We want a single-seat electric hoverbike: an open multicopter that one person sits astride and flies a metre or two up. It's for our own group, to test flight-control software and rider behaviour with a real person on board. We'll need five a year, and we'll be taking them apart all the time. Aim for about 60,000 euros each in parts and shop time.

The rider weighs 80 kg and needs six minutes of hover. Our chargers and bench supplies are 52 V nominal, and lab rules stop at 60 V DC fully charged. Plan on about 37 kW in the hover. I want full thrust of at least 1.4 times take-off weight. Losing any one battery, motor or flight computer must not drop him: it has to hold height long enough to land. He also needs one control within reach that cuts all drive. One person should be able to swap the batteries in 15 minutes with hand tools.

It has to fit our netted bay, 3.4 m long and 2.5 m wide, blade tips included. Four of us carry it in, so no more than 105 kg without the rider. The frame should take three times take-off weight without a permanent bend, and the footrest 300 N. We only fly indoors, dry, over flat concrete. Screen the rider's legs from the propellers beside him, let him steer with gloves on, and give us a place at the back for our action camera, looking forward at him.

## Design

## What must be lifted

The pieces weigh about 93 kg by their volumes. I allow 10 kg for cables, 2 kg for thicker guards and seat rails and softer feet, and 80 kg for the rider: 185 kg, or 1,815 N. Full thrust must then reach 1.4 × 1,815 = 2,541 N.

A 27 inch propeller sweeps 0.37 m². On 6 N m at 6,200 rpm it takes 3.9 kW, and at 75% efficiency it lifts about 200 N alone. Two on one axis share the same air. I estimate 340 N a pair; a plain single-disc sum gives 314 N.

## Filling a bay of 3.4 by 2.5 m

| Layout | Result at the limits |
|---|---|
| Sixteen single 27 inch propellers on one level | staggered and touching, they take 3.09 by 2.47 m and leave no room for the rider |
| Eight single 27 inch propellers | 1,600 N, less than the weight |
| Four pairs of 860 mm, the widest that fit beside a 774 mm body | 2.3 m² of disc against 3.0, so 13% more hover power |
| **Eight pairs of 27 inch** | 8 × 340 = 2,720 N |

Three cross trusses, 800 mm apart, carry six stations 750 mm from the centre line. The side rails run forward and carry the last two, which saves a fourth truss. Over the tips that is 3,006 by 2,186 mm. Tips pass 114 mm apart along the sides, 54 mm apart at the nose and 20 mm from the guards. A 30 inch propeller would reach to 369 mm from the centre line and hit the frame's posts, whose faces are at 385.

## Blades between two levels

Motors back to back on one tube would put one propeller outside the frame's height: above it beside the rider's arms, or below it beside his shins. Instead, the frame has two levels with 200 mm between tube faces. The lower motor stands, the upper one hangs, and the propellers turn 88 mm apart. One guard 226 mm high then screens both from the rider's legs. It also means that no tube end carries more than one motor.

A polycarbonate screen on the nose posts and the bar between them keeps feet and knees off the nose propellers, whose tips pass 54 mm ahead of it. Its lower edge hangs 80 mm below the bar, and 95 mm below the screws that hold it against a push from behind. Taken as a strip 160 mm wide that bears on the bar's upper edge, 15 mm above those screws, 2 mm sheet would bend 132 mm there under 100 N and touch the blades; 3 mm bends 39, so the screen is 3 mm.

## Which tubes work hardest

Steel tube 30 x 30 x 1 weighs 0.91 kg/m, aluminium 30 x 30 x 2 weighs 0.60. Carbon needs moulded or bonded nodes, which five a year can't pay for. I choose welded 6061 and hold it under 110 MPa, its yield beside a weld.

- **Upper arm:** 200 N acts 380 mm outside the rail's axis. At the cable hole inside the rail, 57 N m on 1,100 mm³ gives 52 MPa.
- **Nose rail:** 200 N × 400 mm on 1,961 mm³ gives 41 MPa at the nose post.
- **Front cross tube:** it takes up to 58% of the rider through the seat rails. At three times his weight that alone is 677 N × 295 mm on each side, or 75 MPa with a 3 mm wall. With everything else aboard I estimate 107 MPa. A 2 mm wall would see 144, so the wall is 3 mm. The rear cross tube is the same part.
- **Middle truss:** it carries rider and batteries, so a tie between its braces closes it. Its tubes stay at 2 mm.
- **Seat rails:** three times the rider puts 1,177 N on each, 340 mm behind the front truss in a span of 800. As a point load that is 230 N m on 1,961 mm³, or 117 MPa beside a bridge's weld, which is too much. They need a 3 mm wall, for 87 MPa and 0.5 kg more.
- **Foot bar:** 300 N in the middle of 740 mm gives 56 N m on 577 mm³, or 96 MPa.

Bolts through tubes pass through flanged sleeves that bear on the far wall, so tightening can't flatten the tube.

## A motor that stands or hangs

At 140 rpm/V a motor gives 0.068 N m/A. Hovering takes about 51 A from the pack and 62 A in the motor; full thrust takes about 90 A in both. The stator is rated 75 A and 5 N m, with 120 A and 8 N m for short peaks. Propellers are driven directly, without a reducer.

I buy the wound stator and the magnet ring, and turn the base, bell and shaft. Two 6001 bearings carry the rotor; 200 N of thrust is under a tenth of their static rating. Thrust pulls a standing rotor off its base and pushes a hanging one into it. A screwed retainer takes the first, and the motor plate, bored smaller than the bearing, takes the second.

## No single loss drops the rider

Eight 14-cell packs of 13 Ah give 51.8 V nominal and 58.8 V full. Each has its own plug and contactor, and feeds two motors that turn opposite ways at diagonally opposite stations. With one circuit out, 6 × 340 + 2 × 200 = 2,440 N remain, near the same centre.

Two flight boards each have their own supply, sensors and bus to all sixteen controllers. Either keeps the contactors closed. A latching two-pole button on the console opens them all.

## Hands, seat and camera

The saddle lies on the lower level, its top 394 mm above the floor, with the batteries beside and behind the hips. The sticks pivot 280 mm apart. Their spring gives 75 N on a cup of 19 mm radius, so 1.4 N m starts them moving. Their heads are 101 mm apart and about 173 mm above the pivots. At 25° inward each would reach about 68 mm further in and they would meet, so the inward stop is 10°, which leaves about 40 mm for gloved thumbs. The camera clamps to the left rear arm, on a link long enough to see over the battery cases.

## Making five a year

| Pieces | Material | Process |
|---|---|---|
| Frame tubes | 6061-T6 | sawn, drilled, TIG welded |
| Skids | 6061-T6 | bent, trimmed |
| Cases, console, saddle pan, straps | 5052-H32 | laser cut, folded where needed |
| Guards, nose screen | polycarbonate | routed |
| Motor bases, bells | 6061-T6 | turned, then milled |
| Shafts | 42CrMo4 | turned, ground |
| Current links | copper | laser cut, folded where needed, tinned |
| Switch panels | phenolic laminate | routed, tapped |
| Grips, computer case, terminal covers, camera clamp | PA12 | printed from powder |
| Saddle | foam, leather | routed, stretched |

The price decides this list: stock tube, flat sheet and printed nylon need no moulds. Folded parts keep one gauge throughout; printed ones can have bosses and slots at no extra tooling.

## Cables and order of work

Motor leads run inside the tubes and leave inboard of the guards. Power cores lie on bridges between the seat rails, signal cables below them. Pack leads are 25 mm², and each controller gets two 16 mm² cores behind a 125 A fuse.

The frame is welded from the skids up. Grommets, sleeves and plugs follow, then nose screen, guards, controllers, saddle, computer, switch panels and console. Each motor is finished on the bench, slid in from the free ends of its tubes and held by two bolts. Batteries and camera go on last. For a swap, eight lid screws and eight plugs are undone, and each 4.4 kg pack lifts out by its loop.

## Check against the brief

| Target | Verdict |
|---|---|
| 3.4 by 2.5 m | met: 3,006 by 2,186 mm |
| 105 kg empty | about 103 kg estimated, 93 for the pieces and 10 for cables, which leaves 2 for thicker guards, seat rails and feet; to be weighed |
| 80 kg rider, thrust 1.4 times weight | at 105 kg empty 1.5 estimated and 1.38 by the single-disc sum, and the second would miss, so each pair must prove 318 N, or 336 with the nose throttled back to keep it level; to be tested. If they fall short, full speed must rise to the propellers' 6,500 rpm, where the single-disc sum gives 345 N |
| 37 kW hover | missed by estimate: at 105 kg empty ideal power is 28.7 kW, and 68% overall efficiency makes it 42 kW; 37 would take 78%; to be tested. At 68%, 37 kW lifts only about 170 kg, so I must ask whether 42 kW may stand |
| Six minutes | not shown, as even new packs pass by only 3% on an estimated efficiency: 8 × 13 Ah × 51.8 V is 5.39 kWh, and with a fifth left in the cells 4.31 kWh feeds 42 kW for 6.2 minutes; to be tested. Packs that have lost 3% of their charge miss it, and 105 kg empty leaves no room for larger ones, so the choice between more mass and less time is still to be put to the group. 10 Ah packs would give 5.4 minutes even at 37 kW |
| 52 V nominal, under 60 V | met: 51.8 V, 58.8 V full |
| One battery, motor or computer lost | thrust suffices by estimate; to be tested |
| One cut-off | one button, between the sticks and 55 mm ahead of their pivots, opens all contactors; to be tested at full current |
| Three times weight | missed: the seat rails reach 117 of 110 MPa until their wall is 3 mm. The front cross tube has 107 estimated at 105 kg empty, 75 from the rider and 32 from the rest. That is too close for an estimate, so the frame must be calculated in full, then proof-loaded at that weight |
| Footrest 300 N | met: 96 MPa |
| Legs screened at the sides | missed: guards are fitted, but a leg's push may bend the 2 mm sheet by the 20 mm to the tips, and a broken blade may pierce it, as it may the nose screen. The sheet must be thicker, sized by push and blade-burst tests; each millimetre adds 1 kg and narrows the gap, and the burst tests must cover the screen too |
| Gloves | room by calculation; to be tried |
| Camera | met: the lens looks forward from 761 mm above the floor, over case lids at 692 |
| 15-minute battery swap | to be timed |
| Taken apart often | motors, controllers, guards, panels, saddle and console unscrew; how long threads in laminate and nylon last must be tried |
| 60,000 euros | not costed; stock tube, sheet and printing without moulds serve it, but parts and shop hours must be priced before release |

One more weak spot must go. The skids have no springs, so it must be set down gently; they need feet that crush below three times take-off weight, sized for the hardest landing after a lost battery or motor and drop-tested with ballast.

The others stay open. A foot swung forward below the nose screen can still meet the blades from underneath, so the screen must reach lower or the foot bar needs toe stops. The centre of mass lies an estimated 67 mm behind the thrust centre, so the rear motors work harder. Held level at full throttle, each nose pair gives up about 75 N, which leaves 2,570 N, or 1.42 times the weight. Full thrust exceeds the motors' continuous rating and is for short bursts. At 47.6 V a motor's unloaded speed is only 7% above 6,200 rpm, so full thrust on nearly flat packs needs a test.

The model that follows still has bare skids, 2 mm guards, 2 mm walls in the seat rails and the gap below the nose screen. All four must be put right before anyone rides it.

design.py (build123d, millimetres) builds the pieces and their assembly, and ends with product, the parts list, where each made piece names the folder of its shop programs. Its other words: bodies: what moves as one, the first standing still; joins: how the copies of a body hold; joints: a tree, each at 0 in the pose drawn; holds_by: the pair that keeps a setting, or hand, or load; flexible: thin and springy; stops: copies that meet at the end of a range; followers: pushed along until they touch; springs: their two ends; cables: drawn only; order: each copy with the way it comes from, and how far; show: about six seconds of the product at work; seat: steadied by a rider; carries: the load of its use; yearly: how many are made in a year; spec: the ratings, loads, sizes and flows of such a product; drives: what moves each axis; tools: tool points with their payload; balances: it walks, flies, swims or balances. Part 1 of 3:

FILE: design.py
"""Single-seat electric hoverbike: sixteen propellers in eight coaxial pairs inside a welded two-level tube frame.

The nose points to -x, the left side to -y, and the skids stand on z = 0.
"""

from math import cos, radians, sin, sqrt, tan

from build123d import *


SIDES = (-1, 1)
STAND = (Align.CENTER, Align.CENTER, Align.MIN)
HANG = (Align.CENTER, Align.CENTER, Align.MAX)
THIN, THICK, HEAVY = 1.5, 3, 5  # the gauges of aluminium sheet
CLEAR = {2.5: 2.7, 3: 3.4, 4: 4.5, 5: 5.5, 6: 6.6}  # clearance holes
PITCH = {2.5: 0.45, 3: 0.5, 4: 0.7, 5: 0.8, 6: 1}
COUNTERSINK = {4: 9, 5: 11.2}
CLINCH_HOLE, CLINCH_D = {4: 5.4, 5: 6.4}, {4: 7.9, 5: 8.7}  # self-clinching nuts
RIVET_NUT_D, RIVET_NUT_L, RIVET_NUT_MOUTH = 6, 7.5, 2.5  # flush rivet nut M4

# Frame
TUBE, WALL = 30, 2
CROSS_WALL = 3  # the front and rear trusses have no tie, so their cross tubes bear the bending alone
HALF = TUBE / 2
RAIL_Y, RAIL_Z, DEPTH = 370, 325, 230
GAP = DEPTH - TUBE
DECK = RAIL_Z + HALF  # top of the lower rails
MID_Z = RAIL_Z + DEPTH / 2
CROSS_Z = RAIL_Z + TUBE
TRUSS_PITCH = 800
TRUSS_X = (-TRUSS_PITCH, 0, TRUSS_PITCH)
NOSE_X, ROTOR_Y, OVERHANG = -1520, 750, 40
TAIL_X = TRUSS_PITCH + 25
NOSE_POST_X = -1105
ARM_ROOT = 210
BRACE_FOOT, BRACE_LEAN = 155, 20
BRACE_LENGTH = GAP / cos(radians(BRACE_LEAN))
BRACE_Y = BRACE_FOOT + GAP / 2 * tan(radians(BRACE_LEAN))  # at half its height
TIE_Z = 550  # close under the arms' roots, so that the braces hardly bend
TIE_LENGTH = 2 * (BRACE_FOOT + (TIE_Z - CROSS_Z - HALF) * tan(radians(BRACE_LEAN))) - TUBE / cos(radians(BRACE_LEAN))
SEAT_RAIL_Y = 75
BRIDGE_X, BRIDGE_W, BRIDGE_TIE_Y = (-760, -480, -95), 20, 40
VENT = 3  # lets the air out of a closed tube while it is welded
SLEEVE_HOLE, SLEEVE_D, SLEEVE_BORE, SLEEVE_FLANGE, SLEEVE_LIP = 8, 7.8, 5.3, 12, 3
GROMMET_HOLE, GROMMET_BORE, GROMMET_D, GROMMET_LIP = 20, 16, 24, 2
LEAD_IN, LEAD_SLOPE = 40.5, 55  # a motor's lead enters its tube this far inboard, at this angle
RAIL_EXIT_X, CROSS_EXIT_Y = -1055, 335  # and leaves it here
PLUG_HEAD, PLUG_SHANK, PLUG_WALL = 3, 10, 2

# Skids
SKID_D, STRUT_D, ROUND_WALL = 25, 22, 2
SKID_Z = SKID_D / 2
SKID_FRONT, SKID_REAR, SKID_ANGLE, SKID_BEND = -755, 522, 47, 180
SKID_RISE = RAIL_Z - HALF - SKID_Z
SKID_TRIM = 25  # each leg is bent this much longer, and trimmed to lie flat under the rail
SKID_VENT, SKID_VENT_Y = 5, SKID_RISE - 25  # vents each leg for welding, and holds it while it is trimmed
STRUT_X, FOOT_BAR_X = (-580, 228), -612

# Guards
GUARD_T, GUARD_SEAM, GUARD_NOTCH, GUARD_HOLE, GUARD_CORNER = 2, 10, 4, 5, 4
GUARD_BOTTOM, GUARD_TOP = DECK + 1, DECK + DEPTH - 3
GUARD_ENDS = (NOSE_POST_X + HALF, TRUSS_PITCH - HALF)
GUARD_SCREW_X = (-1020, -850, -600, -330, -50, 50, 290, 520, 750)
TAB_W, TAB_H, TAB_HOLE_Z = 24, 22, 13
SCREEN_T, SCREEN_EDGE, SCREEN_SCREW_Y, SCREEN_SCREW_Z = 3, 5, (-250, -100, 100, 250), 70  # the nose screen stays clear of the welds at the rails

# Motor: heights are from the face of its tube, and +x points inboard
MOTOR_D = 82
PLATE_L, PLATE_W, PLATE_T, PLATE_R, PLATE_BOLT_X = 56, 50, 8, 7, 21
MOTOR_PCD, COUNTERBORE_D, COUNTERBORE_DEPTH = 50, 8, 4.4
SPIGOT_D, SPIGOT_H, REGISTER_DEPTH, PLATE_BORE = 31, 1.5, 1.6, 25
FLANGE_TOP, FLANGE_BEVEL = 14.5, 3
BASE_VENT_R, BASE_VENT_W, BASE_VENT_ARC = 30, 11, 36
LEAD_X, LEAD_HOLE, LEAD_NOTCH_W, LEAD_NOTCH_DEPTH = 30, 15, 12, 3.5
SHAFT_D, BEARING_D, BEARING_W, INNER_RING_D, OUTER_RING_BORE = 12, 28, 8, 17.1, 17.7  # bearing 6001
BEARING_SEAT, FLOATING_SEAT = BEARING_D - 0.02, BEARING_D + 0.02  # the bottom bearing is pressed in (N7), the top one slides (G6)
JOURNAL_D, SHOULDER_BORE, HUB_TOP = SHAFT_D - 0.01, 24, 41.5  # the journal (g6) slides through the inner rings
BEARING_Z = (PLATE_T - SPIGOT_H, HUB_TOP - BEARING_W)
WAVE_D, WAVE_BORE, WAVE_T, WAVE_FITTED, WAVE_PRESS = 27.4, 23, 0.4, 2, 0.2
SHOULDER_Z = (BEARING_Z[0] + BEARING_W, BEARING_Z[1] - WAVE_FITTED)
SPACER_L, SPACER_BORE, SHAFT_END = BEARING_Z[1] - SHOULDER_Z[0], 12.1, BEARING_Z[0] + 0.5
STATOR_D, STATOR_BORE, STATOR_Z, STATOR_H, STATOR_SEAT_D = 72, 36, 18.5, 20, 39
SLOTS, YOKE_D, TOOTH_W, SHOE_W, SHOE_T, END_TURNS = 24, 45, 3.4, 7.4, 1.3, 3
POLES, MAGNET_W, AIR_GAP = 28, 7, 0.5
RING_BORE, RING_Z, RING_TOP = 78, 18, 41.5
BOND = 0.06  # play of a bonded seat
SHIM_D, SHIM_T = 16.5, 1
BELL_UNDER = HUB_TOP + SHIM_T
BELL_SKIRT_BORE, BELL_BORE = 73, 11.97
BELL_RIM_TOP, RIM_BEVEL, BELL_CROWN, BELL_HUB_D, PROP_SEAT = 44, (2, 1.5), 47.5, 34, 51
BELL_VENTS, BELL_VENT_R, BELL_VENT_W, BELL_VENT_ARC = 6, 27.5, 12, 20
HEAD_D, HEAD_H = 16, 2
RETAINER_T, RETAINER_THREAD = 4.5, 12
PROP_BORE, PROP_PCD, PROP_HUB_D, PROP_HUB_H, CLAMP_T = 10, 24, 36, 10, 3  # propeller seat: spigot 10, 4 x M4 on 24
SHAFT_TOP = PROP_SEAT + PROP_HUB_H + CLAMP_T - 0.5
EDGE = 0.4  # lead-in on bores and shaft ends
BLADE = ((14, 24, 0, 8), (40, 33, 15, 7), (80, 55, 22, 6), (130, 63, 15, 5.5), (200, 54, 10, 4.2),
         (270, 39, 7.5, 2.8), (322, 25, 6.5, 1.8), (343, 11, 6, 1))  # radius, chord, angle, thickness
LOWER_PITCH = 10 / 8.8  # a lower propeller works in the upper one's wash, and is coarser
PROP_POSE = 14

# Motor controllers
ESC_L, ESC_W, ESC_CASE, ESC_H, ESC_SCREW_Y, ESC_PORT_Z, ESC_CAN_X, ESC_FINS = 90, 42, 16, 23, 15, 9, 6, 9
FAN_X, FAN_W, FAN_T = 28, 30, 7
ESC_Y = RAIL_Y + HALF - HEAVY
ESC_X = (-955, 165, 655)
ESC_PITCH, STRAP_W = 48, 30
FRONT_ESC_Z = tuple(ESC_PITCH * k for k in (-1.5, -0.5, 0.5, 1.5))
PAIR_ESC_Z = FRONT_ESC_Z[1:3]

# Battery banks
CASE_X, CASE_Y, CASE_L, CASE_W, CASE_H, FLOOR_T = -95, 250, 148, 190, 345, 4
CASE_Z = DECK + FLOOR_T
CASE_LAND, CASE_BOLT_X, CASE_BOLT_Y = 4, 45, 65
CASE_NOTCH_W, CASE_NOTCH_H, CASE_NOTCH_R = 176, 15, 5
TRIM_WALL, TRIM_H, CHAFE_L, CHAFE_T = 2, 8, 130, 1  # keep the pack leads off the case, and off the arm when they hang loose
LID_SKIRT, LID_PLAY, LID_SCREW_Z = 18, 0.3, CASE_H - 8
LID_Z = CASE_H + THIN
PACK_L, PACK_W, PACK_H = 138, 45, 320
CAP_X, CAP_L, CAP_H = 49, 30, 16
LOOP_X, LOOP_L, LOOP_W, LOOP_H, LOOP_T = -18, 88, 20, 19, 1.5
PACK_Y = tuple(PACK_W * k for k in (-1.5, -0.5, 0.5, 1.5))
FLOOR_PAD_T, PAD_W, PAD_R = 6, 180, 4  # the pads are closed-cell polyethylene foam, 30 kg/m3
LID_PAD_L, LID_PAD_T = 10, 6  # squeezed by a quarter, with 70 N
WALL_PAD_T, WALL_PAD_H, WALL_PAD_Z, SIDE_PAD_L, END_PAD_L = 3, 275, 162.5, 120, 170  # leave the packs 0.5 of play at each wall

# Switch panels: a column for each pack; places are across the craft and up, lifts are from the panel's face
GEAR_Y, COLUMN_PITCH, POLE = 196, 63, 21  # minus lies on the right on both sides, so that any pack fits any socket
COLUMN_X = tuple(COLUMN_PITCH * k for k in (-1.5, -0.5, 0.5, 1.5))
PANEL_T, PANEL_IN, PANEL_STEP, PANEL_OUT, PANEL_R = 12, 67, 235, 325, 6
PANEL_BOTTOM, PANEL_STEP_Z, PANEL_TOP = DECK + 3, TIE_Z + 10, CROSS_Z + DEPTH + 10
PANEL_FACE = HALF + PANEL_T
PANEL_SCREW_Y = (GEAR_Y - COLUMN_PITCH, GEAR_Y + COLUMN_PITCH)  # both in the cross tube, the inner one in the tie, the outer one in the arm
GEAR_Z, LINK_REACH, FUSE_PITCH = 452, 50, 30
INLET_Z, FUSE_Z = GEAR_Z + LINK_REACH, GEAR_Z - LINK_REACH
OUTLET_Z = FUSE_Z - FUSE_PITCH
INSERT_FLATS, INSERT_H, INSERT_STUD, INSERT_DEPTH, TERMINAL_THREAD = 10, 15, 7, 9, 12.5
LINK_W, WIDE_LINK_W, LINK_END, LUG_W, LUG_T, LUG_L, BARREL_D, BARREL_Z, FUSE_T = 15, 34, 7.5, 12, 2.5, 27, 9, 4.7, 1
CONTACTOR_W, CONTACTOR_L, CONTACTOR_H, CONTACTOR_TOP, CONTACTOR_POLE = 42, 60, 62, 65, 13.5
FOOT_PITCH, FOOT_T, LINK_WEB = 72, 4, 35
SOCKET_W, SOCKET_L, SOCKET_H, SOCKET_OFF, PLUG_L, PLUG_LIFT, NOSE_L = 40, 26, 32, 9, 30, 6, 15
RELAY_L, RELAY_W, TAP_Z, SPACER_FLATS, SPACER_STUD, SPACER_THREAD, SHORT_SPACER = 250, 72, 25, 5.5, 5, 7, 15
RELAY_LIFT, LONG_SPACER = CONTACTOR_TOP + LUG_T + SHORT_SPACER, CONTACTOR_TOP + SHORT_SPACER - INSERT_H
RELAY_PORTS = {"key": -31, "converter": -19, "own lane": -7, "other lane": 7}  # along the board's lower edge
PACK_PORT_X = 8  # from a column's middle, on the upper edge
SHROUD_L, SHROUD_H, SHROUD_WALL, SHROUD_BOTTOM, SHROUD_TOP, SHROUD_TAB, RIB_L = 258, 100, 2, 360, 528, 10, 48
CONVERTER_Y, CONVERTER_L, CONVERTER_W, CONVERTER_H, CONVERTER_EARS = 128, 58, 38, 20, 70

# Saddle
SADDLE_X, SADDLE_R, SADDLE_NOSE, SADDLE_NOSE_R, SADDLE_WAIST_R = -245, 138, 260, 85, 420
FOAM_H, FOAM_R, COVER_T, FOAM_POCKET_D, FOAM_POCKET_H = 50, 34, 1, 14, 6
SEAT_BOLT_X = (-335, -225)
RIDER_X = -460  # the rider leans forward to the sticks, with his feet on the bar: his weight acts here

# Flight computer
COMPUTER_X = sum(SEAT_BOLT_X) / 2
HANGER_L, HANGER_FLOOR_W, HANGER_W, HANGER_H = 160, 112, 176, 24
HANGER_TOP = RAIL_Z - HALF - SLEEVE_LIP
DAMPER_X, DAMPER_Y, DAMPER_D, DAMPER_H = 68, 40, 15, 15
BOX_TOP = HANGER_TOP - HANGER_H - DAMPER_H
BOX_L, BOX_W, BOX_H, BOX_WALL, BOX_R, BOX_LID_T = 180, 140, 21, 2.5, 6, 2
LID_BOSS_X, LID_BOSS_Y, BOSS_D, BOSS_PILOT = 84, 64.5, 8, 2.3
BOARD_L, BOARD_W, BOARD_T, BOARD_R, BOARD_Z, BOARD_SCREW_X, BOARD_SCREW_Y = 130, 62, 1.6, 2, 10, 48, 26
LANE_Y = 33  # two boards lie side by side, and either flies the craft alone
SIGNAL_D = 3
PORT_D, PORT_GRIP, PORT_Z = SIGNAL_D + 0.4, 0.4, BOARD_Z + BOARD_T + 2.5
FRONT_PORTS = {"motors": -23, "gauge": -13, "cut-off": -4, "enable": 4, "stick left": 13, "stick right": 23}
REAR_PORTS = {"motors": -18, "own panel": -6, "other panel": 6, "supply": 18}
WINDOW_X, WINDOW_D = 22, 12  # the rangefinder looks down through it
LAMP, LAMP_WINDOW_D = (-6, 14), 6

# Console and sticks: a stick's heights are from its pivot
CONSOLE_Z, CONSOLE_L, CONSOLE_W, CONSOLE_R, CONSOLE_BEND = 505, 150, 350, 15, 8
CONSOLE_FOOT = MID_Z - HALF + 1
CONSOLE_BOLT_Y = (-150, -50, 50, 150)
STICK_X, STICK_Y, STICK_CABLE_HOLE = -985, 140, 16
STICK_SWING, STICK_INWARD, MOUTH_R = 25, 10, 3  # with both sticks on their inward stops, two gloved thumbs still fit between the heads
SWITCH_X, SWITCH_PITCH, SWITCH_HOLE, TOGGLE_HOLE, SWITCH_DEPTH = -1040, 52, 19.5, 6.5, 34
GAUGE_X, GAUGE_Y, GAUGE_D, GAUGE_BEZEL, GAUGE_DEPTH = -976, 38, 52, 60, 30
HOUSING_D, HOUSING_BOTTOM, HOUSING_TOP, HOUSING_CAP = 62, -51, 14, 3
HOUSING_BORE, HOUSING_PCD, HOUSING_THREAD = 46, 54, 10
PIVOT_Z = CONSOLE_Z - HOUSING_BOTTOM
GIMBAL_D, GIMBAL_H, BALL_D, GIMBAL_PLAY = 32, 8, 18, 0.4
PIN_D, PIN_TIGHT, PIN_FREE, SIDE_PIN_L, CROSS_PIN_L = 4, 3.97, 4.03, 20, 28
STEM_D, STEM_END_D, STEM_SQUARE, STEM_TAIL, STEM_SHOULDER, STEM_TOP, GRIP_SCREW_Z = 12, 10, 9, -14, 46, 82, 62
MAGNET_D, MAGNET_H, MAGNET_SEAT_D = 8, 5, 8.1  # keeps the sensor within its range of field out to the stops
SENSOR_Z, SENSOR_D, SENSOR_SCREW_R, SENSOR_THREAD, STICK_PORT_X = -20, 45, 19, 7, 5
CUP_D, CUP_T, CUP_HUB_D, CUP_H, CUP_BORE = 38, 5, 17, 20, 12.2
SPRING_D, SPRING_WIRE, SPRING_FREE, SPRING_COILS = 22, 2.2, 37, 4  # 1.4 N m to leave the middle: twice what a resting hand gives
SPRING_FITTED = STEM_SHOULDER - HOUSING_TOP - CUP_T
REST_D, GRIP_BORE, GRIP_SCREW_SEAT, GRIP_WALL = 64, STEM_SQUARE + 0.3, 11, 4.5
GRIP_Z = STEM_SHOULDER + THICK
GRIP = ((0, 0, 0, 46, 40), (14, -2, 1, 39, 33), (34, -8, 6, 44, 35), (56, -16, 15, 43, 34), (74, -27, 28, 43, 36),
        (90, -43, 48, 60, 45), (106, -55, 62, 70, 48), (124, -60, 66, 68, 47), (138, -62, 67, 56, 40))  # up, aft, inboard, long, wide

# Camera: places are from the middle of the arm that it is clamped to
CAMERA_Y, JAW_T, JAW_W, JAW_REACH, THUMB_X = -305, 6, 24, 32, 24
FOOT_PIVOT, LINK_LENGTH, LINK_LEAN = (-8, 33), 110, 20  # lifts the lens over the battery cases
KNUCKLE_R, TONGUE_W, FORK_W, FORK_PLAY = 8, 6, 16, 0.2
NUT_FLATS, NUT_H, NUT_BOSS_D = 8, 4.7, 15
CAMERA_SIZE, CAMERA_RISE, CAMERA_LEAD = (30, 58, 42), 36, 12


def around(radius, count, start=0):
    """Places (x, y) on a circle."""
    return [(radius * cos(radians(start + 360 * k / count)), radius * sin(radians(start + 360 * k / count))) for k in range(count)]


def corners(x, y):
    return [(a * x, b * y) for a in SIDES for b in SIDES]


def half_section(*points):
    """The sketch of a turned piece from its (radius, height) corners."""
    with BuildSketch(Plane.XZ) as section:
        with BuildLine():
            Polyline(*points, close=True)
        make_face()
    return section.sketch


def bent_strip(plane, thickness, *points, radius=None):
    """The sketch of a sheet's edge, folded square, from the corners of its middle line."""
    middle = [Vector(p) for p in points]
    lefts = [(b - a).normalized().rotate(Axis.Z, 90) * (thickness / 2) for a, b in zip(middle, middle[1:])]
    shifts = [lefts[0], *[a + b for a, b in zip(lefts, lefts[1:])], lefts[-1]]
    turns = [1 if a.cross(b).Z > 0 else -1 for a, b in zip(lefts, lefts[1:])]
    with BuildSketch(plane) as section:
        with BuildLine():
            for s in SIDES:
                FilletPolyline(*[p + shift * s for p, shift in zip(middle, shifts)], radius=[(radius or thickness) + thickness * (1 - s * turn) / 2 for turn in turns])
            for end in (0, -1):
                Line(middle[end] - shifts[end], middle[end] + shifts[end])
        make_face()
    return section.sketch


# ---------------------------------------------------------------- frame
# A tube lies along x. Each of its holes is (mouth, direction, diameter) through one wall.

def wall_hole(x, side, d, y=0):
    """A hole at x in the wall that faces "+Z", "-Z", "+Y" or "-Y"."""
    way = Vector(0, side[1] == "Y", side[1] == "Z") * (1 if side[0] == "+" else -1)
    return tuple(Vector(x, y, 0) + way * HALF), tuple(-way), d


def sleeve_holes(*places):
    """For through bolts that hold something on the +Z wall."""
    return [hole for x in places for hole in (wall_hole(x, "-Z", SLEEVE_HOLE), wall_hole(x, "+Z", CLEAR[5]))]


def motor_holes(x, inboard, exit_x):
    """Two bolts for a motor on the +Z wall, and its lead's way in and out."""
    return [*sleeve_holes(x - PLATE_BOLT_X, x + PLATE_BOLT_X), wall_hole(x + inboard * LEAD_IN, "+Z", GROMMET_HOLE), wall_hole(exit_x, "+Z", GROMMET_HOLE)]


RAIL_ENDS, CROSS_END = (NOSE_X - OVERHANG, TAIL_X), ROTOR_Y + OVERHANG
RAIL_HOLES = motor_holes(NOSE_X, 1, RAIL_EXIT_X)
ARM_HOLES = motor_holes(ROTOR_Y, -1, CROSS_EXIT_Y)
CROSS_HOLES = ARM_HOLES + motor_holes(-ROTOR_Y, 1, -CROSS_EXIT_Y)
VENT_HOLE = [wall_hole(0, "+Z", VENT)]
TIE_NUTS = [wall_hole(s * PANEL_SCREW_Y[0], "+Z", RIVET_NUT_D) for s in SIDES]
TUBES = {  # ends, holes, holes that are drilled after welding, through what they hold, and the wall if it is thicker
    "Lower rail": (RAIL_ENDS, RAIL_HOLES, []),
    "Left upper rail": (RAIL_ENDS, RAIL_HOLES, [wall_hole(x, "+Y", RIVET_NUT_D) for x in GUARD_SCREW_X]),
    "Right upper rail": (RAIL_ENDS, RAIL_HOLES, [wall_hole(x, "-Y", RIVET_NUT_D) for x in GUARD_SCREW_X]),
    "Cross tube": ((-CROSS_END, CROSS_END), CROSS_HOLES, [], CROSS_WALL),
    "Middle cross tube": ((-CROSS_END, CROSS_END), CROSS_HOLES, [wall_hole(s * y, "-Y", RIVET_NUT_D) for s in SIDES for y in PANEL_SCREW_Y]),
    "Arm": ((ARM_ROOT, CROSS_END), ARM_HOLES, []),
    "Left middle arm": ((ARM_ROOT, CROSS_END), ARM_HOLES, [wall_hole(PANEL_SCREW_Y[1], "-Y", RIVET_NUT_D)]),
    "Right middle arm": ((ARM_ROOT, CROSS_END), ARM_HOLES, [wall_hole(PANEL_SCREW_Y[1], "+Y", RIVET_NUT_D)]),
    "Post": ((-(GAP - TUBE) / 2, (GAP - TUBE) / 2), VENT_HOLE, []),
    "Nose post": ((-GAP / 2, GAP / 2), VENT_HOLE, [wall_hole(s * SCREEN_SCREW_Z, "-Z", RIVET_NUT_D) for s in SIDES]),
    "Nose bar": ((HALF - RAIL_Y, RAIL_Y - HALF), sleeve_holes(*CONSOLE_BOLT_Y), [wall_hole(y, "-Z", RIVET_NUT_D) for y in SCREEN_SCREW_Y]),
    "Seat rail": ((-TAIL_X, TAIL_X - TRUSS_PITCH), [], sleeve_holes(*SEAT_BOLT_X)),
    "Bearer": ((SEAT_RAIL_Y + HALF, RAIL_Y - HALF), [wall_hole(CASE_Y, "-Z", VENT)], [wall_hole(CASE_Y + s * CASE_BOLT_Y, "+Z", RIVET_NUT_D) for s in SIDES]),
}


def square_tube(ends, holes, later=(), wall=WALL):
    """In a thicker wall a seat is sunk opposite each sleeve's hole, so that one sleeve fits all tubes"""
    with BuildPart() as tube:
        with BuildSketch(Plane.YZ.offset(ends[0])):
            Rectangle(TUBE, TUBE)
            Rectangle(TUBE - 2 * wall, TUBE - 2 * wall, mode=Mode.SUBTRACT)
        extrude(amount=ends[1] - ends[0])
        for mouth, way, d in (*holes, *later):
            with Locations(Plane(mouth, z_dir=way)):
                Cylinder(d / 2, TUBE - WALL if d == SLEEVE_HOLE else wall, align=STAND, mode=Mode.SUBTRACT)
    return tube.part


def make_lower_rail():
    return square_tube(*TUBES["Lower rail"])


def make_left_upper_rail():
    return square_tube(*TUBES["Left upper rail"])


def make_right_upper_rail():
    return square_tube(*TUBES["Right upper rail"])


def make_cross_tube():
    return square_tube(*TUBES["Cross tube"])


def make_middle_cross_tube():
    return square_tube(*TUBES["Middle cross tube"])


def make_arm():
    return square_tube(*TUBES["Arm"])


def make_left_middle_arm():
    return square_tube(*TUBES["Left middle arm"])


def make_right_middle_arm():
    return square_tube(*TUBES["Right middle arm"])


def make_post():
    return square_tube(*TUBES["Post"])


def make_nose_post():
    return square_tube(*TUBES["Nose post"])


def make_nose_bar():
    return square_tube(*TUBES["Nose bar"])


def make_seat_rail():
    return square_tube(*TUBES["Seat rail"])


def make_bearer():
    return square_tube(*TUBES["Bearer"])


def mitred_tube(length, *mitres, later=()):
    with BuildPart() as tube:
        add(square_tube((-length, length), VENT_HOLE, later))
        for s, mitre in zip(SIDES, mitres):
            split(bisect_by=Plane((s * length / 2, 0, 0), z_dir=Vector(s, 0, 0).rotate(Axis.Z, -mitre)), keep=Keep.BOTTOM)
    return tube.part


def make_brace():
    """Leans outward from the cross tube to the root of an arm."""
    return mitred_tube(BRACE_LENGTH, BRACE_LEAN, BRACE_LEAN)


def make_truss_tie():
    """Closes the middle truss, which carries rider and batteries, between its braces"""
    return mitred_tube(TIE_LENGTH, -BRACE_LEAN, BRACE_LEAN, later=TIE_NUTS)


SKID_LEG = SKID_RISE / sin(radians(SKID_ANGLE)) + SKID_TRIM
SKID_TIP = (SKID_LEG * cos(radians(SKID_ANGLE)), SKID_LEG * sin(radians(SKID_ANGLE)))
SKID_VENTS = [(knee + s * SKID_VENT_Y / tan(radians(SKID_ANGLE)), SKID_VENT_Y) for s, knee in zip(SIDES, (SKID_FRONT, SKID_REAR))]


def make_skid():
    """Lies flat in XY, with its legs toward +y."""
    with BuildPart() as skid:
        with BuildLine() as path:
            FilletPolyline((SKID_FRONT - SKID_TIP[0], SKID_TIP[1]), (SKID_FRONT, 0), (SKID_REAR, 0), (SKID_REAR + SKID_TIP[0], SKID_TIP[1]), radius=SKID_BEND)
        with BuildSketch(Plane.YZ):
            Circle(SKID_D / 2)
            Circle(SKID_D / 2 - ROUND_WALL, mode=Mode.SUBTRACT)
        sweep(path=path.wire(), is_frenet=False)
        split(bisect_by=Plane((0, SKID_RISE, 0), z_dir=(0, 1, 0)), keep=Keep.BOTTOM)
        with Locations(*SKID_VENTS):
            Hole(SKID_VENT / 2)
    return skid.part


def coped_tube(start, end, copes):
    """A round tube along x that is notched to sit on skids, whose axes run along z at the places in copes."""
    with BuildPart() as tube:
        with BuildSketch(Plane.YZ.offset(start)):
            Circle(STRUT_D / 2)
            Circle(STRUT_D / 2 - ROUND_WALL, mode=Mode.SUBTRACT)
        extrude(amount=end - start)
        with Locations(*[(x, 0) for x in copes]):
            Cylinder(SKID_D / 2, STRUT_D, mode=Mode.SUBTRACT)
        with Locations(((start + end) / 2, 0)):
            Cylinder(VENT / 2, STRUT_D, align=STAND, mode=Mode.SUBTRACT)
    return tube.part


COPE_LIP = 7  # a coped tube ends this far from the skid's axis


def make_strut():
    return coped_tube(COPE_LIP, SKID_RISE, [0])


def make_foot_bar():
    return coped_tube(COPE_LIP - RAIL_Y, RAIL_Y - COPE_LIP, [-RAIL_Y, RAIL_Y])


def make_guard_tab():
    with BuildPart() as tab:
        with BuildSketch():
            with Locations((0, TAB_H / 2)):
                outline = Rectangle(TAB_W, TAB_H)
            fillet(outline.vertices().group_by(Axis.Y)[-1], GUARD_CORNER)
            with Locations((0, TAB_HOLE_Z)):
                Circle(4 / 2, mode=Mode.SUBTRACT)
        extrude(amount=HEAVY)
    return tab.part


def make_cable_bridge():
    """Lies between the seat rails; the power cables are tied on it and the thin ones under it."""
    with BuildPart() as bridge:
        Box(BRIDGE_W, 2 * SEAT_RAIL_Y - TUBE, THICK, align=STAND)
        with GridLocations(0, 2 * BRIDGE_TIE_Y, 1, 2):
            Hole(CLEAR[5] / 2)
    return bridge.part


def strap_holes(heights):
    return [(0, z + s * ESC_SCREW_Y) for z in heights for s in SIDES]


def controller_strap(heights):
    """Stands between the rails; the controllers are screwed to it from inboard, so that the guard can stay on."""
    with BuildPart() as strap:
        Box(STRAP_W, GAP, HEAVY, align=STAND)
        with Locations(*strap_holes(heights)):
            Hole(3 / 2)
    return strap.part


def make_front_strap():
    return controller_strap(FRONT_ESC_Z)


def make_strap():
    return controller_strap(PAIR_ESC_Z)


def guard(start, end):
    """A side guard, notched for the cross tubes; x and y are the craft's length and height."""
    with BuildPart() as sheet:
        with BuildSketch() as outline:
            with Locations((start, GUARD_BOTTOM)):
                Rectangle(end - start, GUARD_TOP - GUARD_BOTTOM, align=Align.MIN)
            with Locations(*[(x, CROSS_Z) for x in TRUSS_X if start - HALF < x < end + HALF]):
                Rectangle(TUBE + 2 * GUARD_NOTCH, TUBE + 2 * GUARD_NOTCH, mode=Mode.SUBTRACT)
            fillet(outline.vertices(), GUARD_CORNER)
            with Locations(*[(x, z) for x in GUARD_SCREW_X if start < x < end for z in (DECK + TAB_HOLE_Z, RAIL_Z + DEPTH)]):
                Circle(GUARD_HOLE / 2, mode=Mode.SUBTRACT)
        extrude(amount=GUARD_T)
    return sheet.part


def make_front_guard():
    return guard(GUARD_ENDS[0], -GUARD_SEAM / 2)


def make_rear_guard():
    return guard(GUARD_SEAM / 2, GUARD_ENDS[1])


SCREEN_SCREWS = [(y, 0) for y in SCREEN_SCREW_Y] + corners(RAIL_Y, SCREEN_SCREW_Z)  # four on the nose bar, then two on each nose post


def make_nose_screen():
    """Keeps feet and knees off the nose propellers; its large holes clear the console's bolts and their sleeves."""
    with BuildPart() as screen:
        with BuildSketch():
            RectangleRounded(2 * (RAIL_Y + HALF - 1), GAP - 2 * SCREEN_EDGE, GUARD_CORNER)
            with Locations(*SCREEN_SCREWS):
                Circle(GUARD_HOLE / 2, mode=Mode.SUBTRACT)
            with Locations(*[(y, 0) for y in CONSOLE_BOLT_Y]):
                Circle(SLEEVE_FLANGE / 2 + 2, mode=Mode.SUBTRACT)
        extrude(amount=SCREEN_T)
    return screen.part


def make_crush_sleeve():
    """Bears on the far wall, so that a through bolt can't flatten the tube"""
    with BuildPart() as sleeve:
        Cylinder(SLEEVE_FLANGE / 2, SLEEVE_LIP, align=STAND)
        Cylinder(SLEEVE_D / 2, TUBE - WALL, align=HANG)
        chamfer(sleeve.edges().sort_by(Axis.Z)[0], EDGE)
        Hole(SLEEVE_BORE / 2)
    return sleeve.part


def ribbed_plug(wall):
    """The ribs that grip the tube aren't drawn"""
    with BuildPart() as plug:
        Box(TUBE, TUBE, PLUG_HEAD, align=STAND)
        chamfer(plug.edges().group_by(Axis.Z)[-1], 1)
        Box(TUBE - 2 * wall, TUBE - 2 * wall, PLUG_SHANK, align=HANG)
        Box(TUBE - 2 * (wall + PLUG_WALL), TUBE - 2 * (wall + PLUG_WALL), PLUG_SHANK, align=HANG, mode=Mode.SUBTRACT)
    return plug.part


def make_tube_plug():
    return ribbed_plug(WALL)


def make_cross_tube_plug():
    return ribbed_plug(CROSS_WALL)


def grooved_grommet(wall):
    bore, hole, rim = GROMMET_BORE / 2, GROMMET_HOLE / 2, GROMMET_D / 2
    with BuildPart() as grommet:
        revolve(half_section((bore + 1, GROMMET_LIP), (rim - 1, GROMMET_LIP), (rim, 0), (hole, 0), (hole, -wall), (rim, -wall),
                             (rim - 1, -wall - GROMMET_LIP), (bore + 1, -wall - GROMMET_LIP), (bore, -wall / 2)))
    return grommet.part


def make_grommet():
    return grooved_grommet(WALL)


def make_cross_tube_grommet():
    return grooved_grommet(CROSS_WALL)


# ---------------------------------------------------------------- motor

MOTOR_SCREWS, PROP_SCREWS = around(MOTOR_PCD / 2, 4, 45), around(PROP_PCD / 2, 4, 45)
PLATE_BOLTS = [(s * PLATE_BOLT_X, 0) for s in SIDES]


def vents(radius, width, arc, angles):
    """The sketch of kidney-shaped cooling windows."""
    with BuildSketch() as windows:
        for angle in angles:
            with BuildLine(mode=Mode.PRIVATE) as middle:
                CenterArc((0, 0), radius, angle - arc / 2, arc)
            SlotArc(middle.edge(), width)
    return windows.sketch


def make_motor_plate():
    """The floor of its register keeps the bottom bearing in, against the push of a hanging motor's propeller."""
    with BuildPart() as plate:
        with BuildSketch():
            RectangleRounded(PLATE_L, PLATE_W, PLATE_R)
            with Locations(*PLATE_BOLTS):
                Circle(5 / 2, mode=Mode.SUBTRACT)
        extrude(amount=PLATE_T)
        with Locations((0, 0, PLATE_T)):
            CounterBoreHole(PLATE_BORE / 2, SPIGOT_D / 2, REGISTER_DEPTH)
        chamfer(plate.edges().filter_by(GeomType.CIRCLE).group_by(Axis.Z)[-1].sort_by(SortBy.RADIUS)[-1], EDGE)
        with Locations(*[Plane((x, y, 0), z_dir=(0, 0, -1)) for x, y in MOTOR_SCREWS]):
            CounterBoreHole(CLEAR[4] / 2, COUNTERBORE_D / 2, COUNTERBORE_DEPTH)
    return plate.part


BASE_SPIGOT_D, BASE_HUB_D = SPIGOT_D - 0.1, STATOR_BORE - BOND
BASE_VENT_ANGLES = (90, 180, 270)


def make_motor_base():
    """Carries the stator on its hub and the bearings inside it; the rim outside the lead's hole keeps the lead off the rotor."""
    seat, floating, shoulder, rim, low = BEARING_SEAT / 2, FLOATING_SEAT / 2, SHOULDER_BORE / 2, MOTOR_D / 2, BEARING_Z[0]
    with BuildPart() as base:
        revolve(half_section(
            (seat, low + EDGE), (seat + EDGE, low), (BASE_SPIGOT_D / 2, low), (BASE_SPIGOT_D / 2, PLATE_T), (rim - FLANGE_BEVEL, PLATE_T),
            (rim, PLATE_T + FLANGE_BEVEL), (rim, FLANGE_TOP), (STATOR_SEAT_D / 2, FLANGE_TOP), (STATOR_SEAT_D / 2, STATOR_Z),
            (BASE_HUB_D / 2, STATOR_Z), (BASE_HUB_D / 2, HUB_TOP - EDGE), (BASE_HUB_D / 2 - EDGE, HUB_TOP), (floating + EDGE, HUB_TOP), (floating, HUB_TOP - EDGE),
            (floating, SHOULDER_Z[1]), (shoulder, SHOULDER_Z[1]), (shoulder, SHOULDER_Z[0]), (seat, SHOULDER_Z[0])))
        extrude(vents(BASE_VENT_R, BASE_VENT_W, BASE_VENT_ARC, BASE_VENT_ANGLES), FLANGE_TOP, mode=Mode.SUBTRACT)
        with BuildSketch():
            with Locations((LEAD_X, 0)):
                Circle(LEAD_HOLE / 2)
            with Locations(*MOTOR_SCREWS):
                Circle(4 / 2)
        extrude(amount=FLANGE_TOP, mode=Mode.SUBTRACT)
        with BuildSketch():
            SlotCenterPoint((rim, 0), (LEAD_X, 0), LEAD_NOTCH_W)
        extrude(amount=PLATE_T + LEAD_NOTCH_DEPTH, mode=Mode.SUBTRACT)
    return base.part


def make_stator_core():
    with BuildPart() as core:
        with BuildSketch(Plane.XY.offset(STATOR_Z)):
            with PolarLocations(STATOR_D / 2, SLOTS):
                Rectangle(SHOE_T, SHOE_W, align=(Align.MAX, Align.CENTER))
                Rectangle((STATOR_D - STATOR_BORE) / 2, TOOTH_W, align=(Align.MAX, Align.CENTER))
            Circle(STATOR_D / 2, mode=Mode.INTERSECT)
            Circle(YOKE_D / 2)
            Circle(STATOR_BORE / 2, mode=Mode.SUBTRACT)
        extrude(amount=STATOR_H)
        chamfer(core.edges().filter_by(lambda edge: edge.length > 3 * STATOR_BORE), EDGE)
    return core.part


def make_stator_winding():
    """A coil round each tooth, joined by the phase ring under them."""
    inner, outer, spread = YOKE_D / 2, STATOR_D / 2 - SHOE_T, 0.92 * tan(radians(180 / SLOTS))
    with BuildPart() as winding:
        with BuildSketch(Plane.XY.offset(STATOR_Z - END_TURNS)):
            with PolarLocations(0, SLOTS):
                Polygon((inner, -inner * spread), (outer, -outer * spread), (outer, outer * spread), (inner, inner * spread), align=None)
        extrude(amount=STATOR_H + 2 * END_TURNS)
        with BuildSketch(Plane.XY.offset(STATOR_Z)):
            with PolarLocations(STATOR_D / 2, SLOTS):
                Rectangle((STATOR_D - STATOR_BORE) / 2, TOOTH_W, align=(Align.MAX, Align.CENTER))
        extrude(amount=STATOR_H, mode=Mode.SUBTRACT)
        with BuildSketch(Plane.XY.offset(STATOR_Z - END_TURNS)):
            Circle(inner + 1)
            Circle(inner - 1, mode=Mode.SUBTRACT)
        extrude(amount=END_TURNS - 1)
    return winding.part


def make_magnet_ring():
    """Twenty-eight magnets in a thin spacer cage."""
    back = (RING_BORE - BOND) / 2
    with BuildPart() as ring:
        with BuildSketch(Plane.XY.offset(STATOR_Z)):
            Circle(back)
            Circle(back - 0.6, mode=Mode.SUBTRACT)
            with PolarLocations(STATOR_D / 2 + AIR_GAP, POLES):
                Rectangle(back - STATOR_D / 2 - AIR_GAP - 0.3, MAGNET_W, align=(Align.MIN, Align.CENTER))
        extrude(amount=STATOR_H)
    return ring.part


def make_flux_ring():
    with BuildPart() as ring:
        with BuildSketch(Plane.XY.offset(RING_Z)):
            Circle(MOTOR_D / 2)
            Circle(RING_BORE / 2, mode=Mode.SUBTRACT)
        extrude(amount=RING_TOP - RING_Z)
        chamfer(ring.edges().filter_by(GeomType.CIRCLE).group_by(Axis.Z)[-1], EDGE)
    return ring.part


BELL_SKIRT_D, BELL_SKIRT_Z, HEAD_RECESS_D = RING_BORE - BOND, STATOR_Z + STATOR_H, HEAD_D + 0.5
BELL_VENT_ANGLES = tuple(360 * k / BELL_VENTS for k in range(BELL_VENTS))


def make_bell():
    """Takes the torque from the flux ring straight to the propeller's four screws. The bonded rotor is balanced to G2.5 with putty in the skirt"""
    bore, hub, rim, skirt = BELL_BORE / 2, BELL_HUB_D / 2, MOTOR_D / 2, BELL_SKIRT_D / 2
    with BuildPart() as bell:
        revolve(half_section(
            (bore, BELL_UNDER), (BELL_SKIRT_BORE / 2, BELL_UNDER), (BELL_SKIRT_BORE / 2, BELL_SKIRT_Z), (skirt - EDGE, BELL_SKIRT_Z),
            (skirt, BELL_SKIRT_Z + EDGE), (skirt, RING_TOP), (rim, RING_TOP), (rim, BELL_RIM_TOP), (rim - RIM_BEVEL[0], BELL_RIM_TOP + RIM_BEVEL[1]),
            (hub, BELL_CROWN), (hub, PROP_SEAT), (HEAD_RECESS_D / 2, PROP_SEAT), (HEAD_RECESS_D / 2, PROP_SEAT - HEAD_H),
            (bore + EDGE, PROP_SEAT - HEAD_H), (bore, PROP_SEAT - HEAD_H - EDGE)))
        extrude(vents(BELL_VENT_R, BELL_VENT_W, BELL_VENT_ARC, BELL_VENT_ANGLES), PROP_SEAT, mode=Mode.SUBTRACT)
        with Locations(*[(x, y, PROP_SEAT) for x, y in PROP_SCREWS]):
            Hole(4 / 2)
    return bell.part


PROP_SPIGOT_D, SHAFT_HEAD_TOP = PROP_BORE - 0.05, PROP_SEAT - 0.2


def make_motor_shaft():
    """The spigot centres the propeller. The shaft ends short, so that the retainer clamps inner rings, spacer, shim and bell against its head."""
    shaft, spigot, head_z = JOURNAL_D / 2, PROP_SPIGOT_D / 2, PROP_SEAT - HEAD_H
    with BuildPart() as rod:
        revolve(half_section(
            (0, SHAFT_END), (shaft - EDGE, SHAFT_END), (shaft, SHAFT_END + EDGE), (shaft, head_z), (HEAD_D / 2, head_z), (HEAD_D / 2, SHAFT_HEAD_TOP),
            (spigot, SHAFT_HEAD_TOP), (spigot, SHAFT_TOP - EDGE), (spigot - EDGE, SHAFT_TOP), (0, SHAFT_TOP)))
        with Locations((0, 0, SHAFT_END)):
            Cylinder(5 / 2, RETAINER_THREAD, align=STAND, mode=Mode.SUBTRACT)
    return rod.part


def washer(outside, bore, thickness):
    with BuildPart() as ring:
        Cylinder(outside / 2, thickness, align=STAND)
        Hole(bore / 2)
    return ring.part


def bearing_ring(outside, bore):
    with BuildPart() as ring:
        add(washer(outside, bore, BEARING_W))
        chamfer(ring.edges().filter_by(GeomType.CIRCLE), 0.3)
    return ring.part


def make_shim():
    return washer(SHIM_D, SHAFT_D + 0.2, SHIM_T)


def make_bearing_spacer():
    """Takes the retainer's clamping force from one inner ring to the other, past the balls."""
    with BuildPart() as spacer:
        add(washer(SHIM_D, SPACER_BORE, SPACER_L))
        chamfer(spacer.edges().filter_by(GeomType.CIRCLE).group_by(SortBy.RADIUS)[0], EDGE)
    return spacer.part


def make_wave_spring():
    """Three waves of flat wire, with a gap; it presses the floating bearing outward, and so preloads both."""
    rise = WAVE_FITTED + WAVE_PRESS - WAVE_T
    with BuildPart() as spring:
        for angle in range(15, 360, 15):
            with BuildSketch(Plane.XZ.rotated((0, 0, angle))):
                with Locations((WAVE_BORE / 2, rise * (1 - cos(radians(3 * angle))) / 2)):
                    Rectangle((WAVE_D - WAVE_BORE) / 2, WAVE_T, align=Align.MIN)
        loft()
    return spring.part


def make_shaft_retainer():
    """Takes the pull of an upright motor's propeller to the inner ring of the bearing."""
    with BuildPart() as retainer:
        Cylinder(SHIM_D / 2, RETAINER_T, align=HANG)
        CounterSinkHole(CLEAR[5] / 2, COUNTERSINK[5] / 2, counter_sink_angle=90)
    return retainer.part


def make_propeller_clamp():
    with BuildPart() as clamp:
        add(washer(BELL_HUB_D, PROP_BORE + 0.4, CLAMP_T))
        with Locations(*PROP_SCREWS):
            Hole(CLEAR[4] / 2)
    return clamp.part


def blade_section(radius, chord, angle, thickness, hand):
    """A cambered aerofoil, its leading edge up and toward +y for hand 1."""
    camber = 0.04 * chord * min(angle / 10, 1)
    top = ((0.4, 0), (0.33, 0.33), (0.1, 0.5), (-0.25, 0.35), (-0.6, 0.06))
    rise = lambda u: camber * (1 - (2 * u + 0.2) ** 2)
    with BuildSketch(Plane.YZ.offset(radius) * Rot(0, 0, hand * angle)) as section:
        with BuildLine():
            outline = Spline(*[(hand * u * chord, rise(u) + s * v * thickness) for s, run in ((1, top[::-1]), (-1, top[1:])) for u, v in run])
            Line(outline @ 1, outline @ 0)
        make_face()
    return section.sketch


def propeller(hand, pitch=1):
    """Lifts along +z when it turns anticlockwise (hand 1) or clockwise (hand -1)."""
    with BuildPart(mode=Mode.PRIVATE) as blade:
        loft([blade_section(radius, chord, pitch * angle, thickness, hand) for radius, chord, angle, thickness in BLADE])
    with BuildPart() as prop:
        Cylinder(PROP_HUB_D / 2, PROP_HUB_H)
        with PolarLocations(0, 2):
            add(blade.part)
        Hole(PROP_BORE / 2)
        with Locations(*PROP_SCREWS):
            Hole(CLEAR[4] / 2)
    return prop.part


def make_propeller_ccw():
    return propeller(1)


def make_propeller_cw():
    return propeller(-1)


def make_lower_propeller_ccw():
    return propeller(1, LOWER_PITCH)


def make_lower_propeller_cw():
    return propeller(-1, LOWER_PITCH)


def make_controller():
    """Finned case on z = 0, with two fans; the motor socket is at -x, the supply's at +x, and a CAN socket for each lane in the middle."""
    with BuildPart() as esc:
        with BuildSketch():
            RectangleRounded(ESC_L, ESC_W, 3)
        extrude(amount=ESC_CASE)
        with BuildSketch(Plane.XY.offset(ESC_CASE)):
            with GridLocations(2 * FAN_X, (ESC_W - 6) / (ESC_FINS - 1), 2, ESC_FINS):
                Rectangle(FAN_W, 1.6)
            with GridLocations(2 * ESC_CAN_X, 0, 2, 1):
                Rectangle(8, 12)
        extrude(amount=ESC_H - ESC_CASE)
        with BuildSketch(Plane.XY.offset(ESC_H)), GridLocations(2 * FAN_X, 0, 2, 1):
            RectangleRounded(FAN_W, FAN_W, 3)
            Circle(FAN_W / 2 - 1.5, mode=Mode.SUBTRACT)
            Circle(FAN_W / 4)
        extrude(amount=FAN_T)
        with Locations(*strap_holes([0])):
            Hole(CLEAR[3] / 2)
    return esc.part


# ---------------------------------------------------------------- battery banks and switchgear

CASE_BOLTS = corners(CASE_BOLT_X, CASE_BOLT_Y)
LID_W = CASE_W + 2 * (LID_PLAY + THIN)
LID_SCREW_X = (-45, 45)
SHELL_FOLDS = [(x, s * (CASE_W - THIN) / 2) for s in SIDES for x in (CASE_L / 2 - THIN, (THIN - CASE_L) / 2)[::-s]]
LID_FOLDS = [(s * (LID_W - THIN) / 2, z) for s in SIDES for z in (-LID_SKIRT, THIN / 2)[::-s]]


def make_case_floor():
    """Its screws lie flush and point away from the packs."""
    with BuildPart() as floor:
        with BuildSketch():
            RectangleRounded(CASE_L + 2 * CASE_LAND, CASE_W + 2 * CASE_LAND, CASE_LAND)
        extrude(amount=FLOOR_T)
        with Locations(*[(x, y, FLOOR_T) for x, y in CASE_BOLTS]):
            CounterSinkHole(CLEAR[4] / 2, COUNTERSINK[4] / 2, counter_sink_angle=90)
    return floor.part


def make_case_shell():
    """Front and both sides of a battery case."""
    with BuildPart() as shell:
        extrude(bent_strip(Plane.XY, THIN, *SHELL_FOLDS), CASE_H, dir=(0, 0, 1))
        with Locations(*[Plane((x, 0, LID_SCREW_Z), z_dir=(0, 1, 0)) for x in LID_SCREW_X]):
            Cylinder(CLINCH_HOLE[4] / 2, 2 * CASE_W, mode=Mode.SUBTRACT)
    return shell.part


def make_case_back():
    """The pack leads leave through the notch."""
    with BuildPart() as back:
        with BuildSketch():
            Rectangle(CASE_W, CASE_H, align=(Align.CENTER, Align.MIN))
            with Locations((0, CASE_H)):
                RectangleRounded(CASE_NOTCH_W, 2 * CASE_NOTCH_H, CASE_NOTCH_R, mode=Mode.SUBTRACT)
        extrude(amount=THIN)
    return back.part


def make_edge_trim():
    """A rubber channel along y; the edge that it covers is at z = 0."""
    length = CASE_NOTCH_W - 2 * CASE_NOTCH_R
    with BuildPart() as trim:
        with Locations((0, 0, TRIM_WALL)):
            Box(THIN + 2 * TRIM_WALL, length, TRIM_H, align=HANG)
        fillet(trim.edges().filter_by(Axis.Y).group_by(Axis.Z)[-1], TRIM_WALL)
        Box(THIN, length, TRIM_H, align=HANG, mode=Mode.SUBTRACT)
    return trim.part


def make_chafe_strip():
    return soft_pad(TUBE, CHAFE_L, CHAFE_T)


def make_case_lid():
    with BuildPart() as lid:
        extrude(bent_strip(Plane.YZ, THIN, *LID_FOLDS), CASE_L / 2, both=True)
        with Locations(*[Plane((x, 0, LID_SCREW_Z - LID_Z), z_dir=(0, 1, 0)) for x in LID_SCREW_X]):
            Cylinder(CLEAR[4] / 2, 2 * LID_W, mode=Mode.SUBTRACT)
    return lid.part


def make_floor_pad():
    return soft_pad(PACK_L, PAD_W, FLOOR_PAD_T)


def soft_pad(length, width, thickness):
    with BuildPart() as pad:
        with BuildSketch():
            RectangleRounded(length, width, PAD_R)
        extrude(amount=thickness)
    return pad.part


def make_lid_pad():
    """Presses on the packs' caps."""
    return soft_pad(LID_PAD_L, PAD_W, LID_PAD_T)


def make_side_pad():
    return soft_pad(WALL_PAD_H, SIDE_PAD_L, WALL_PAD_T)


def make_end_pad():
    return soft_pad(WALL_PAD_H, END_PAD_L, WALL_PAD_T)


def make_battery_pack():
    """A hard case with a webbing loop to lift it by; the leads leave its cap aft."""
    with BuildPart() as pack:
        with BuildSketch():
            RectangleRounded(PACK_L, PACK_W, 5)
        extrude(amount=PACK_H)
        with BuildSketch(Plane.XY.offset(PACK_H)):
            with Locations((CAP_X, 0)):
                RectangleRounded(CAP_L, PACK_W - 8, 3)
        extrude(amount=CAP_H)
        with BuildSketch(Plane.XZ):
            with Locations((LOOP_X, PACK_H)):
                RectangleRounded(LOOP_L, 2 * LOOP_H, 8)
                RectangleRounded(LOOP_L - 2 * LOOP_T, 2 * (LOOP_H - LOOP_T), 8 - LOOP_T, mode=Mode.SUBTRACT)
        extrude(amount=LOOP_W / 2, both=True)
    return pack.part


# A column from the top: socket, link, contactor, link, a fuse for each of its two controllers; the minus link runs down beside them
CONTACTOR_X = -POLE / 2
COLUMN_TERMINALS = (  # across, up, and the thickness that the screw clamps
    (0, INLET_Z, 2 * LUG_T), (POLE, INLET_Z, 2 * LUG_T), (-POLE, FUSE_Z, LUG_T + FUSE_T), (0, FUSE_Z, LUG_T + FUSE_T),
    (-POLE, OUTLET_Z, LUG_T + FUSE_T), (0, OUTLET_Z, LUG_T + FUSE_T), (POLE, OUTLET_Z, 3 * LUG_T))
LINK_TAPS = [(x + CONTACTOR_X, end * TAP_Z) for x in COLUMN_X for end in SIDES]  # from the middle of the relay board
MINUS_TAPS = [(x + POLE, 0) for x in COLUMN_X]
SHROUD_SCREWS = [(0, SHROUD_BOTTOM - SHROUD_TAB / 2), *[(x - POLE, SHROUD_TOP + SHROUD_TAB / 2) for x in COLUMN_X[1::2]]]


def panel_holes(s):
    """Places on the panel of side s: its own screws, the terminals, and the screws of contactors, converter and cover."""
    columns = [s * GEAR_Y + x for x in COLUMN_X]
    return ([(s * y, z) for heights in ((CROSS_Z, CROSS_Z), (TIE_Z, CROSS_Z + DEPTH)) for y, z in zip(PANEL_SCREW_Y, heights)],
            [(y + dy, z) for y in columns for dy, z, _ in COLUMN_TERMINALS],
            [(y + CONTACTOR_X, GEAR_Z + end * FOOT_PITCH / 2) for y in columns for end in SIDES],
            [(s * CONVERTER_Y, GEAR_Z + end * CONVERTER_EARS / 2) for end in SIDES],
            [(s * GEAR_Y + y, z) for y, z in SHROUD_SCREWS])


def switch_panel(s):
    """The terminals' holes are blind, so that nothing live faces the frame."""
    screws, terminals, contactors, converter, cover = panel_holes(s)
    with BuildPart() as panel:
        with BuildSketch() as outline:
            Polygon(*[(s * y, z) for y, z in ((PANEL_IN, PANEL_BOTTOM), (PANEL_OUT, PANEL_BOTTOM), (PANEL_OUT, PANEL_TOP), (PANEL_STEP, PANEL_TOP),
                                              (PANEL_STEP, PANEL_STEP_Z), (PANEL_IN, PANEL_STEP_Z))[::s]], align=None)
            fillet(outline.vertices(), PANEL_R)
            for places, d in ((screws, CLEAR[4]), (contactors, 5), (converter, 4), (cover, 3)):
                with Locations(*places):
                    Circle(d / 2, mode=Mode.SUBTRACT)
        extrude(amount=PANEL_T)
        with Locations(*[(y, z, PANEL_T) for y, z in terminals]):
            Hole(6 / 2, INSERT_DEPTH)
    return panel.part


def make_left_switch_panel():
    return switch_panel(-1)


def make_right_switch_panel():
    return switch_panel(1)

def make_terminal_cover():
    """A hood that keeps tools and fingers off the switchgear; the sockets stand through its roof, and cables and air pass below."""
    height = SHROUD_TOP - SHROUD_BOTTOM
    with BuildPart() as cover:
        with Locations((0, SHROUD_BOTTOM)):
            Box(SHROUD_L, height, SHROUD_H, align=(Align.CENTER, Align.MIN, Align.MIN))
        fillet(cover.edges().group_by(Axis.Z)[-1].filter_by(lambda edge: edge.center().Y > SHROUD_BOTTOM + 1), SHROUD_WALL)
        with Locations((0, SHROUD_BOTTOM)):
            Box(SHROUD_L - 2 * SHROUD_WALL, height - SHROUD_WALL, SHROUD_H - SHROUD_WALL, align=(Align.CENTER, Align.MIN, Align.MIN), mode=Mode.SUBTRACT)
            Box(SHROUD_WALL, RIB_L, SHROUD_H - 1, align=(Align.CENTER, Align.MIN, Align.MIN))
        with Locations(*[(x + POLE / 2, SHROUD_TOP) for x in COLUMN_X]):
            Box(SOCKET_W + 1, 2 * SHROUD_WALL, SOCKET_H + 0.5, align=STAND, mode=Mode.SUBTRACT)
        with BuildSketch(), Locations(*SHROUD_SCREWS):
            Rectangle(SHROUD_TAB - 1, SHROUD_TAB + 2 * SHROUD_WALL)
            Circle(CLEAR[3] / 2, mode=Mode.SUBTRACT)
        extrude(amount=THICK)
    return cover.part


def strip(length, width):
    """The sketch of a flat conductor with an M6 hole at the origin and another one length below it."""
    with BuildSketch() as bar:
        with Locations((0, -length / 2)):
            SlotCenterToCenter(length, width, rotation=90)
        with Locations((0, 0), (0, -length)):
            Circle(CLEAR[6] / 2, mode=Mode.SUBTRACT)
    return bar.sketch


def make_minus_link():
    with BuildPart() as link:
        extrude(strip(INLET_Z - OUTLET_Z, LINK_W), LUG_T)
        with Locations((0, -LINK_REACH)):
            Hole(3 / 2)
    return link.part


LINK_FOLDS = [(y, z + LUG_T / 2) for y, z in ((CONTACTOR_POLE - LINK_END, CONTACTOR_TOP), (LINK_WEB, CONTACTOR_TOP), (LINK_WEB, INSERT_H), (LINK_REACH + LINK_END, INSERT_H))]
LINK_HOLES = [(0, CONTACTOR_POLE, CONTACTOR_TOP + LUG_T), *[(s * POLE / 2, LINK_REACH, INSERT_H + LUG_T) for s in SIDES]]


def make_contactor_link():
    """Steps down from a contactor's pole to the socket, or to both fuses; the relay board's spacer stands in its small hole."""
    with BuildPart() as link:
        extrude(bent_strip(Plane.YZ, LUG_T, *LINK_FOLDS), WIDE_LINK_W / 2, both=True)
        with Locations(*LINK_HOLES):
            Hole(CLEAR[6] / 2, LUG_T)
        with Locations((0, TAP_Z)):
            Hole(3 / 2)
    return link.part


def make_fuse():
    """Bolt-down strip fuse (MIDI), M6 holes 30 apart."""
    with BuildPart() as fuse:
        extrude(strip(FUSE_PITCH, LUG_W), FUSE_T)
        with Locations((0, -FUSE_PITCH / 2, FUSE_T / 2)):
            Box(LUG_W, 14, 8)
    return fuse.part


def make_ring_lug():
    """Its barrel points to -y, and lies above the tongue."""
    with BuildPart() as lug:
        with BuildSketch():
            SlotCenterPoint((0, -LUG_W / 4), (0, 0), LUG_W)
            Circle(CLEAR[6] / 2, mode=Mode.SUBTRACT)
        extrude(amount=LUG_T)
        with BuildSketch(Plane.XZ.offset(LUG_L)):
            with Locations((0, BARREL_Z)):
                Circle(BARREL_D / 2)
        extrude(amount=BARREL_D - LUG_L)
    return lug.part


def make_contactor():
    """Stands on two feet; its two M6 poles are on top."""
    with BuildPart() as contactor:
        with BuildSketch():
            SlotCenterToCenter(FOOT_PITCH, 11, rotation=90)
            with GridLocations(0, FOOT_PITCH, 1, 2):
                Circle(CLEAR[5] / 2, mode=Mode.SUBTRACT)
        extrude(amount=FOOT_T)
        with BuildSketch():
            RectangleRounded(CONTACTOR_W, CONTACTOR_L, 4)
        extrude(amount=CONTACTOR_H)
        with Locations((0, 0, CONTACTOR_TOP)), GridLocations(0, 2 * CONTACTOR_POLE, 1, 2):
            Cylinder(LINK_W / 2, CONTACTOR_TOP - CONTACTOR_H, align=HANG)
            Hole(6 / 2, TERMINAL_THREAD)
    return contactor.part


MOUTH = Plane((0, SOCKET_OFF + SOCKET_L, (PLUG_LIFT + SOCKET_H) / 2), x_dir=(1, 0, 0), z_dir=(0, 1, 0))


def keyed_nose():
    """The sketch of a power plug's nose; one cut corner keeps the poles apart."""
    with BuildSketch(MOUTH) as mouth:
        nose = Rectangle(SOCKET_W - 6, SOCKET_H - PLUG_LIFT - 8)
        chamfer(nose.vertices().group_by(Axis.X)[-1].sort_by(Axis.Y)[-1], 5)
    return mouth.sketch


def make_power_socket():
    """Lies on the panel with its mouth up; its two lugs lie on the links."""
    with BuildPart() as socket:
        with BuildSketch(Plane.XY.offset(INSERT_H + LUG_T)):
            for s in SIDES:
                SlotCenterPoint((s * POLE / 2, SOCKET_OFF / 2), (s * POLE / 2, 0), LINK_W)
            with GridLocations(POLE, 0, 2, 1):
                Circle(CLEAR[6] / 2, mode=Mode.SUBTRACT)
        extrude(amount=LUG_T)
        with Locations((0, SOCKET_OFF + SOCKET_L / 2)):
            Box(SOCKET_W, SOCKET_L, SOCKET_H, align=STAND)
        extrude(keyed_nose(), -NOSE_L, mode=Mode.SUBTRACT)
    return socket.part


def make_power_plug():
    """Is pulled upward, toward its leads, by its two sides; its contacts and latch aren't drawn"""
    with BuildPart() as plug:
        with BuildSketch(MOUTH):
            RectangleRounded(SOCKET_W, SOCKET_H - PLUG_LIFT, 4)
        extrude(amount=PLUG_L)
        chamfer(plug.edges().group_by(Axis.Y)[-1], 1.5)
        extrude(keyed_nose(), -NOSE_L)
    return plug.part
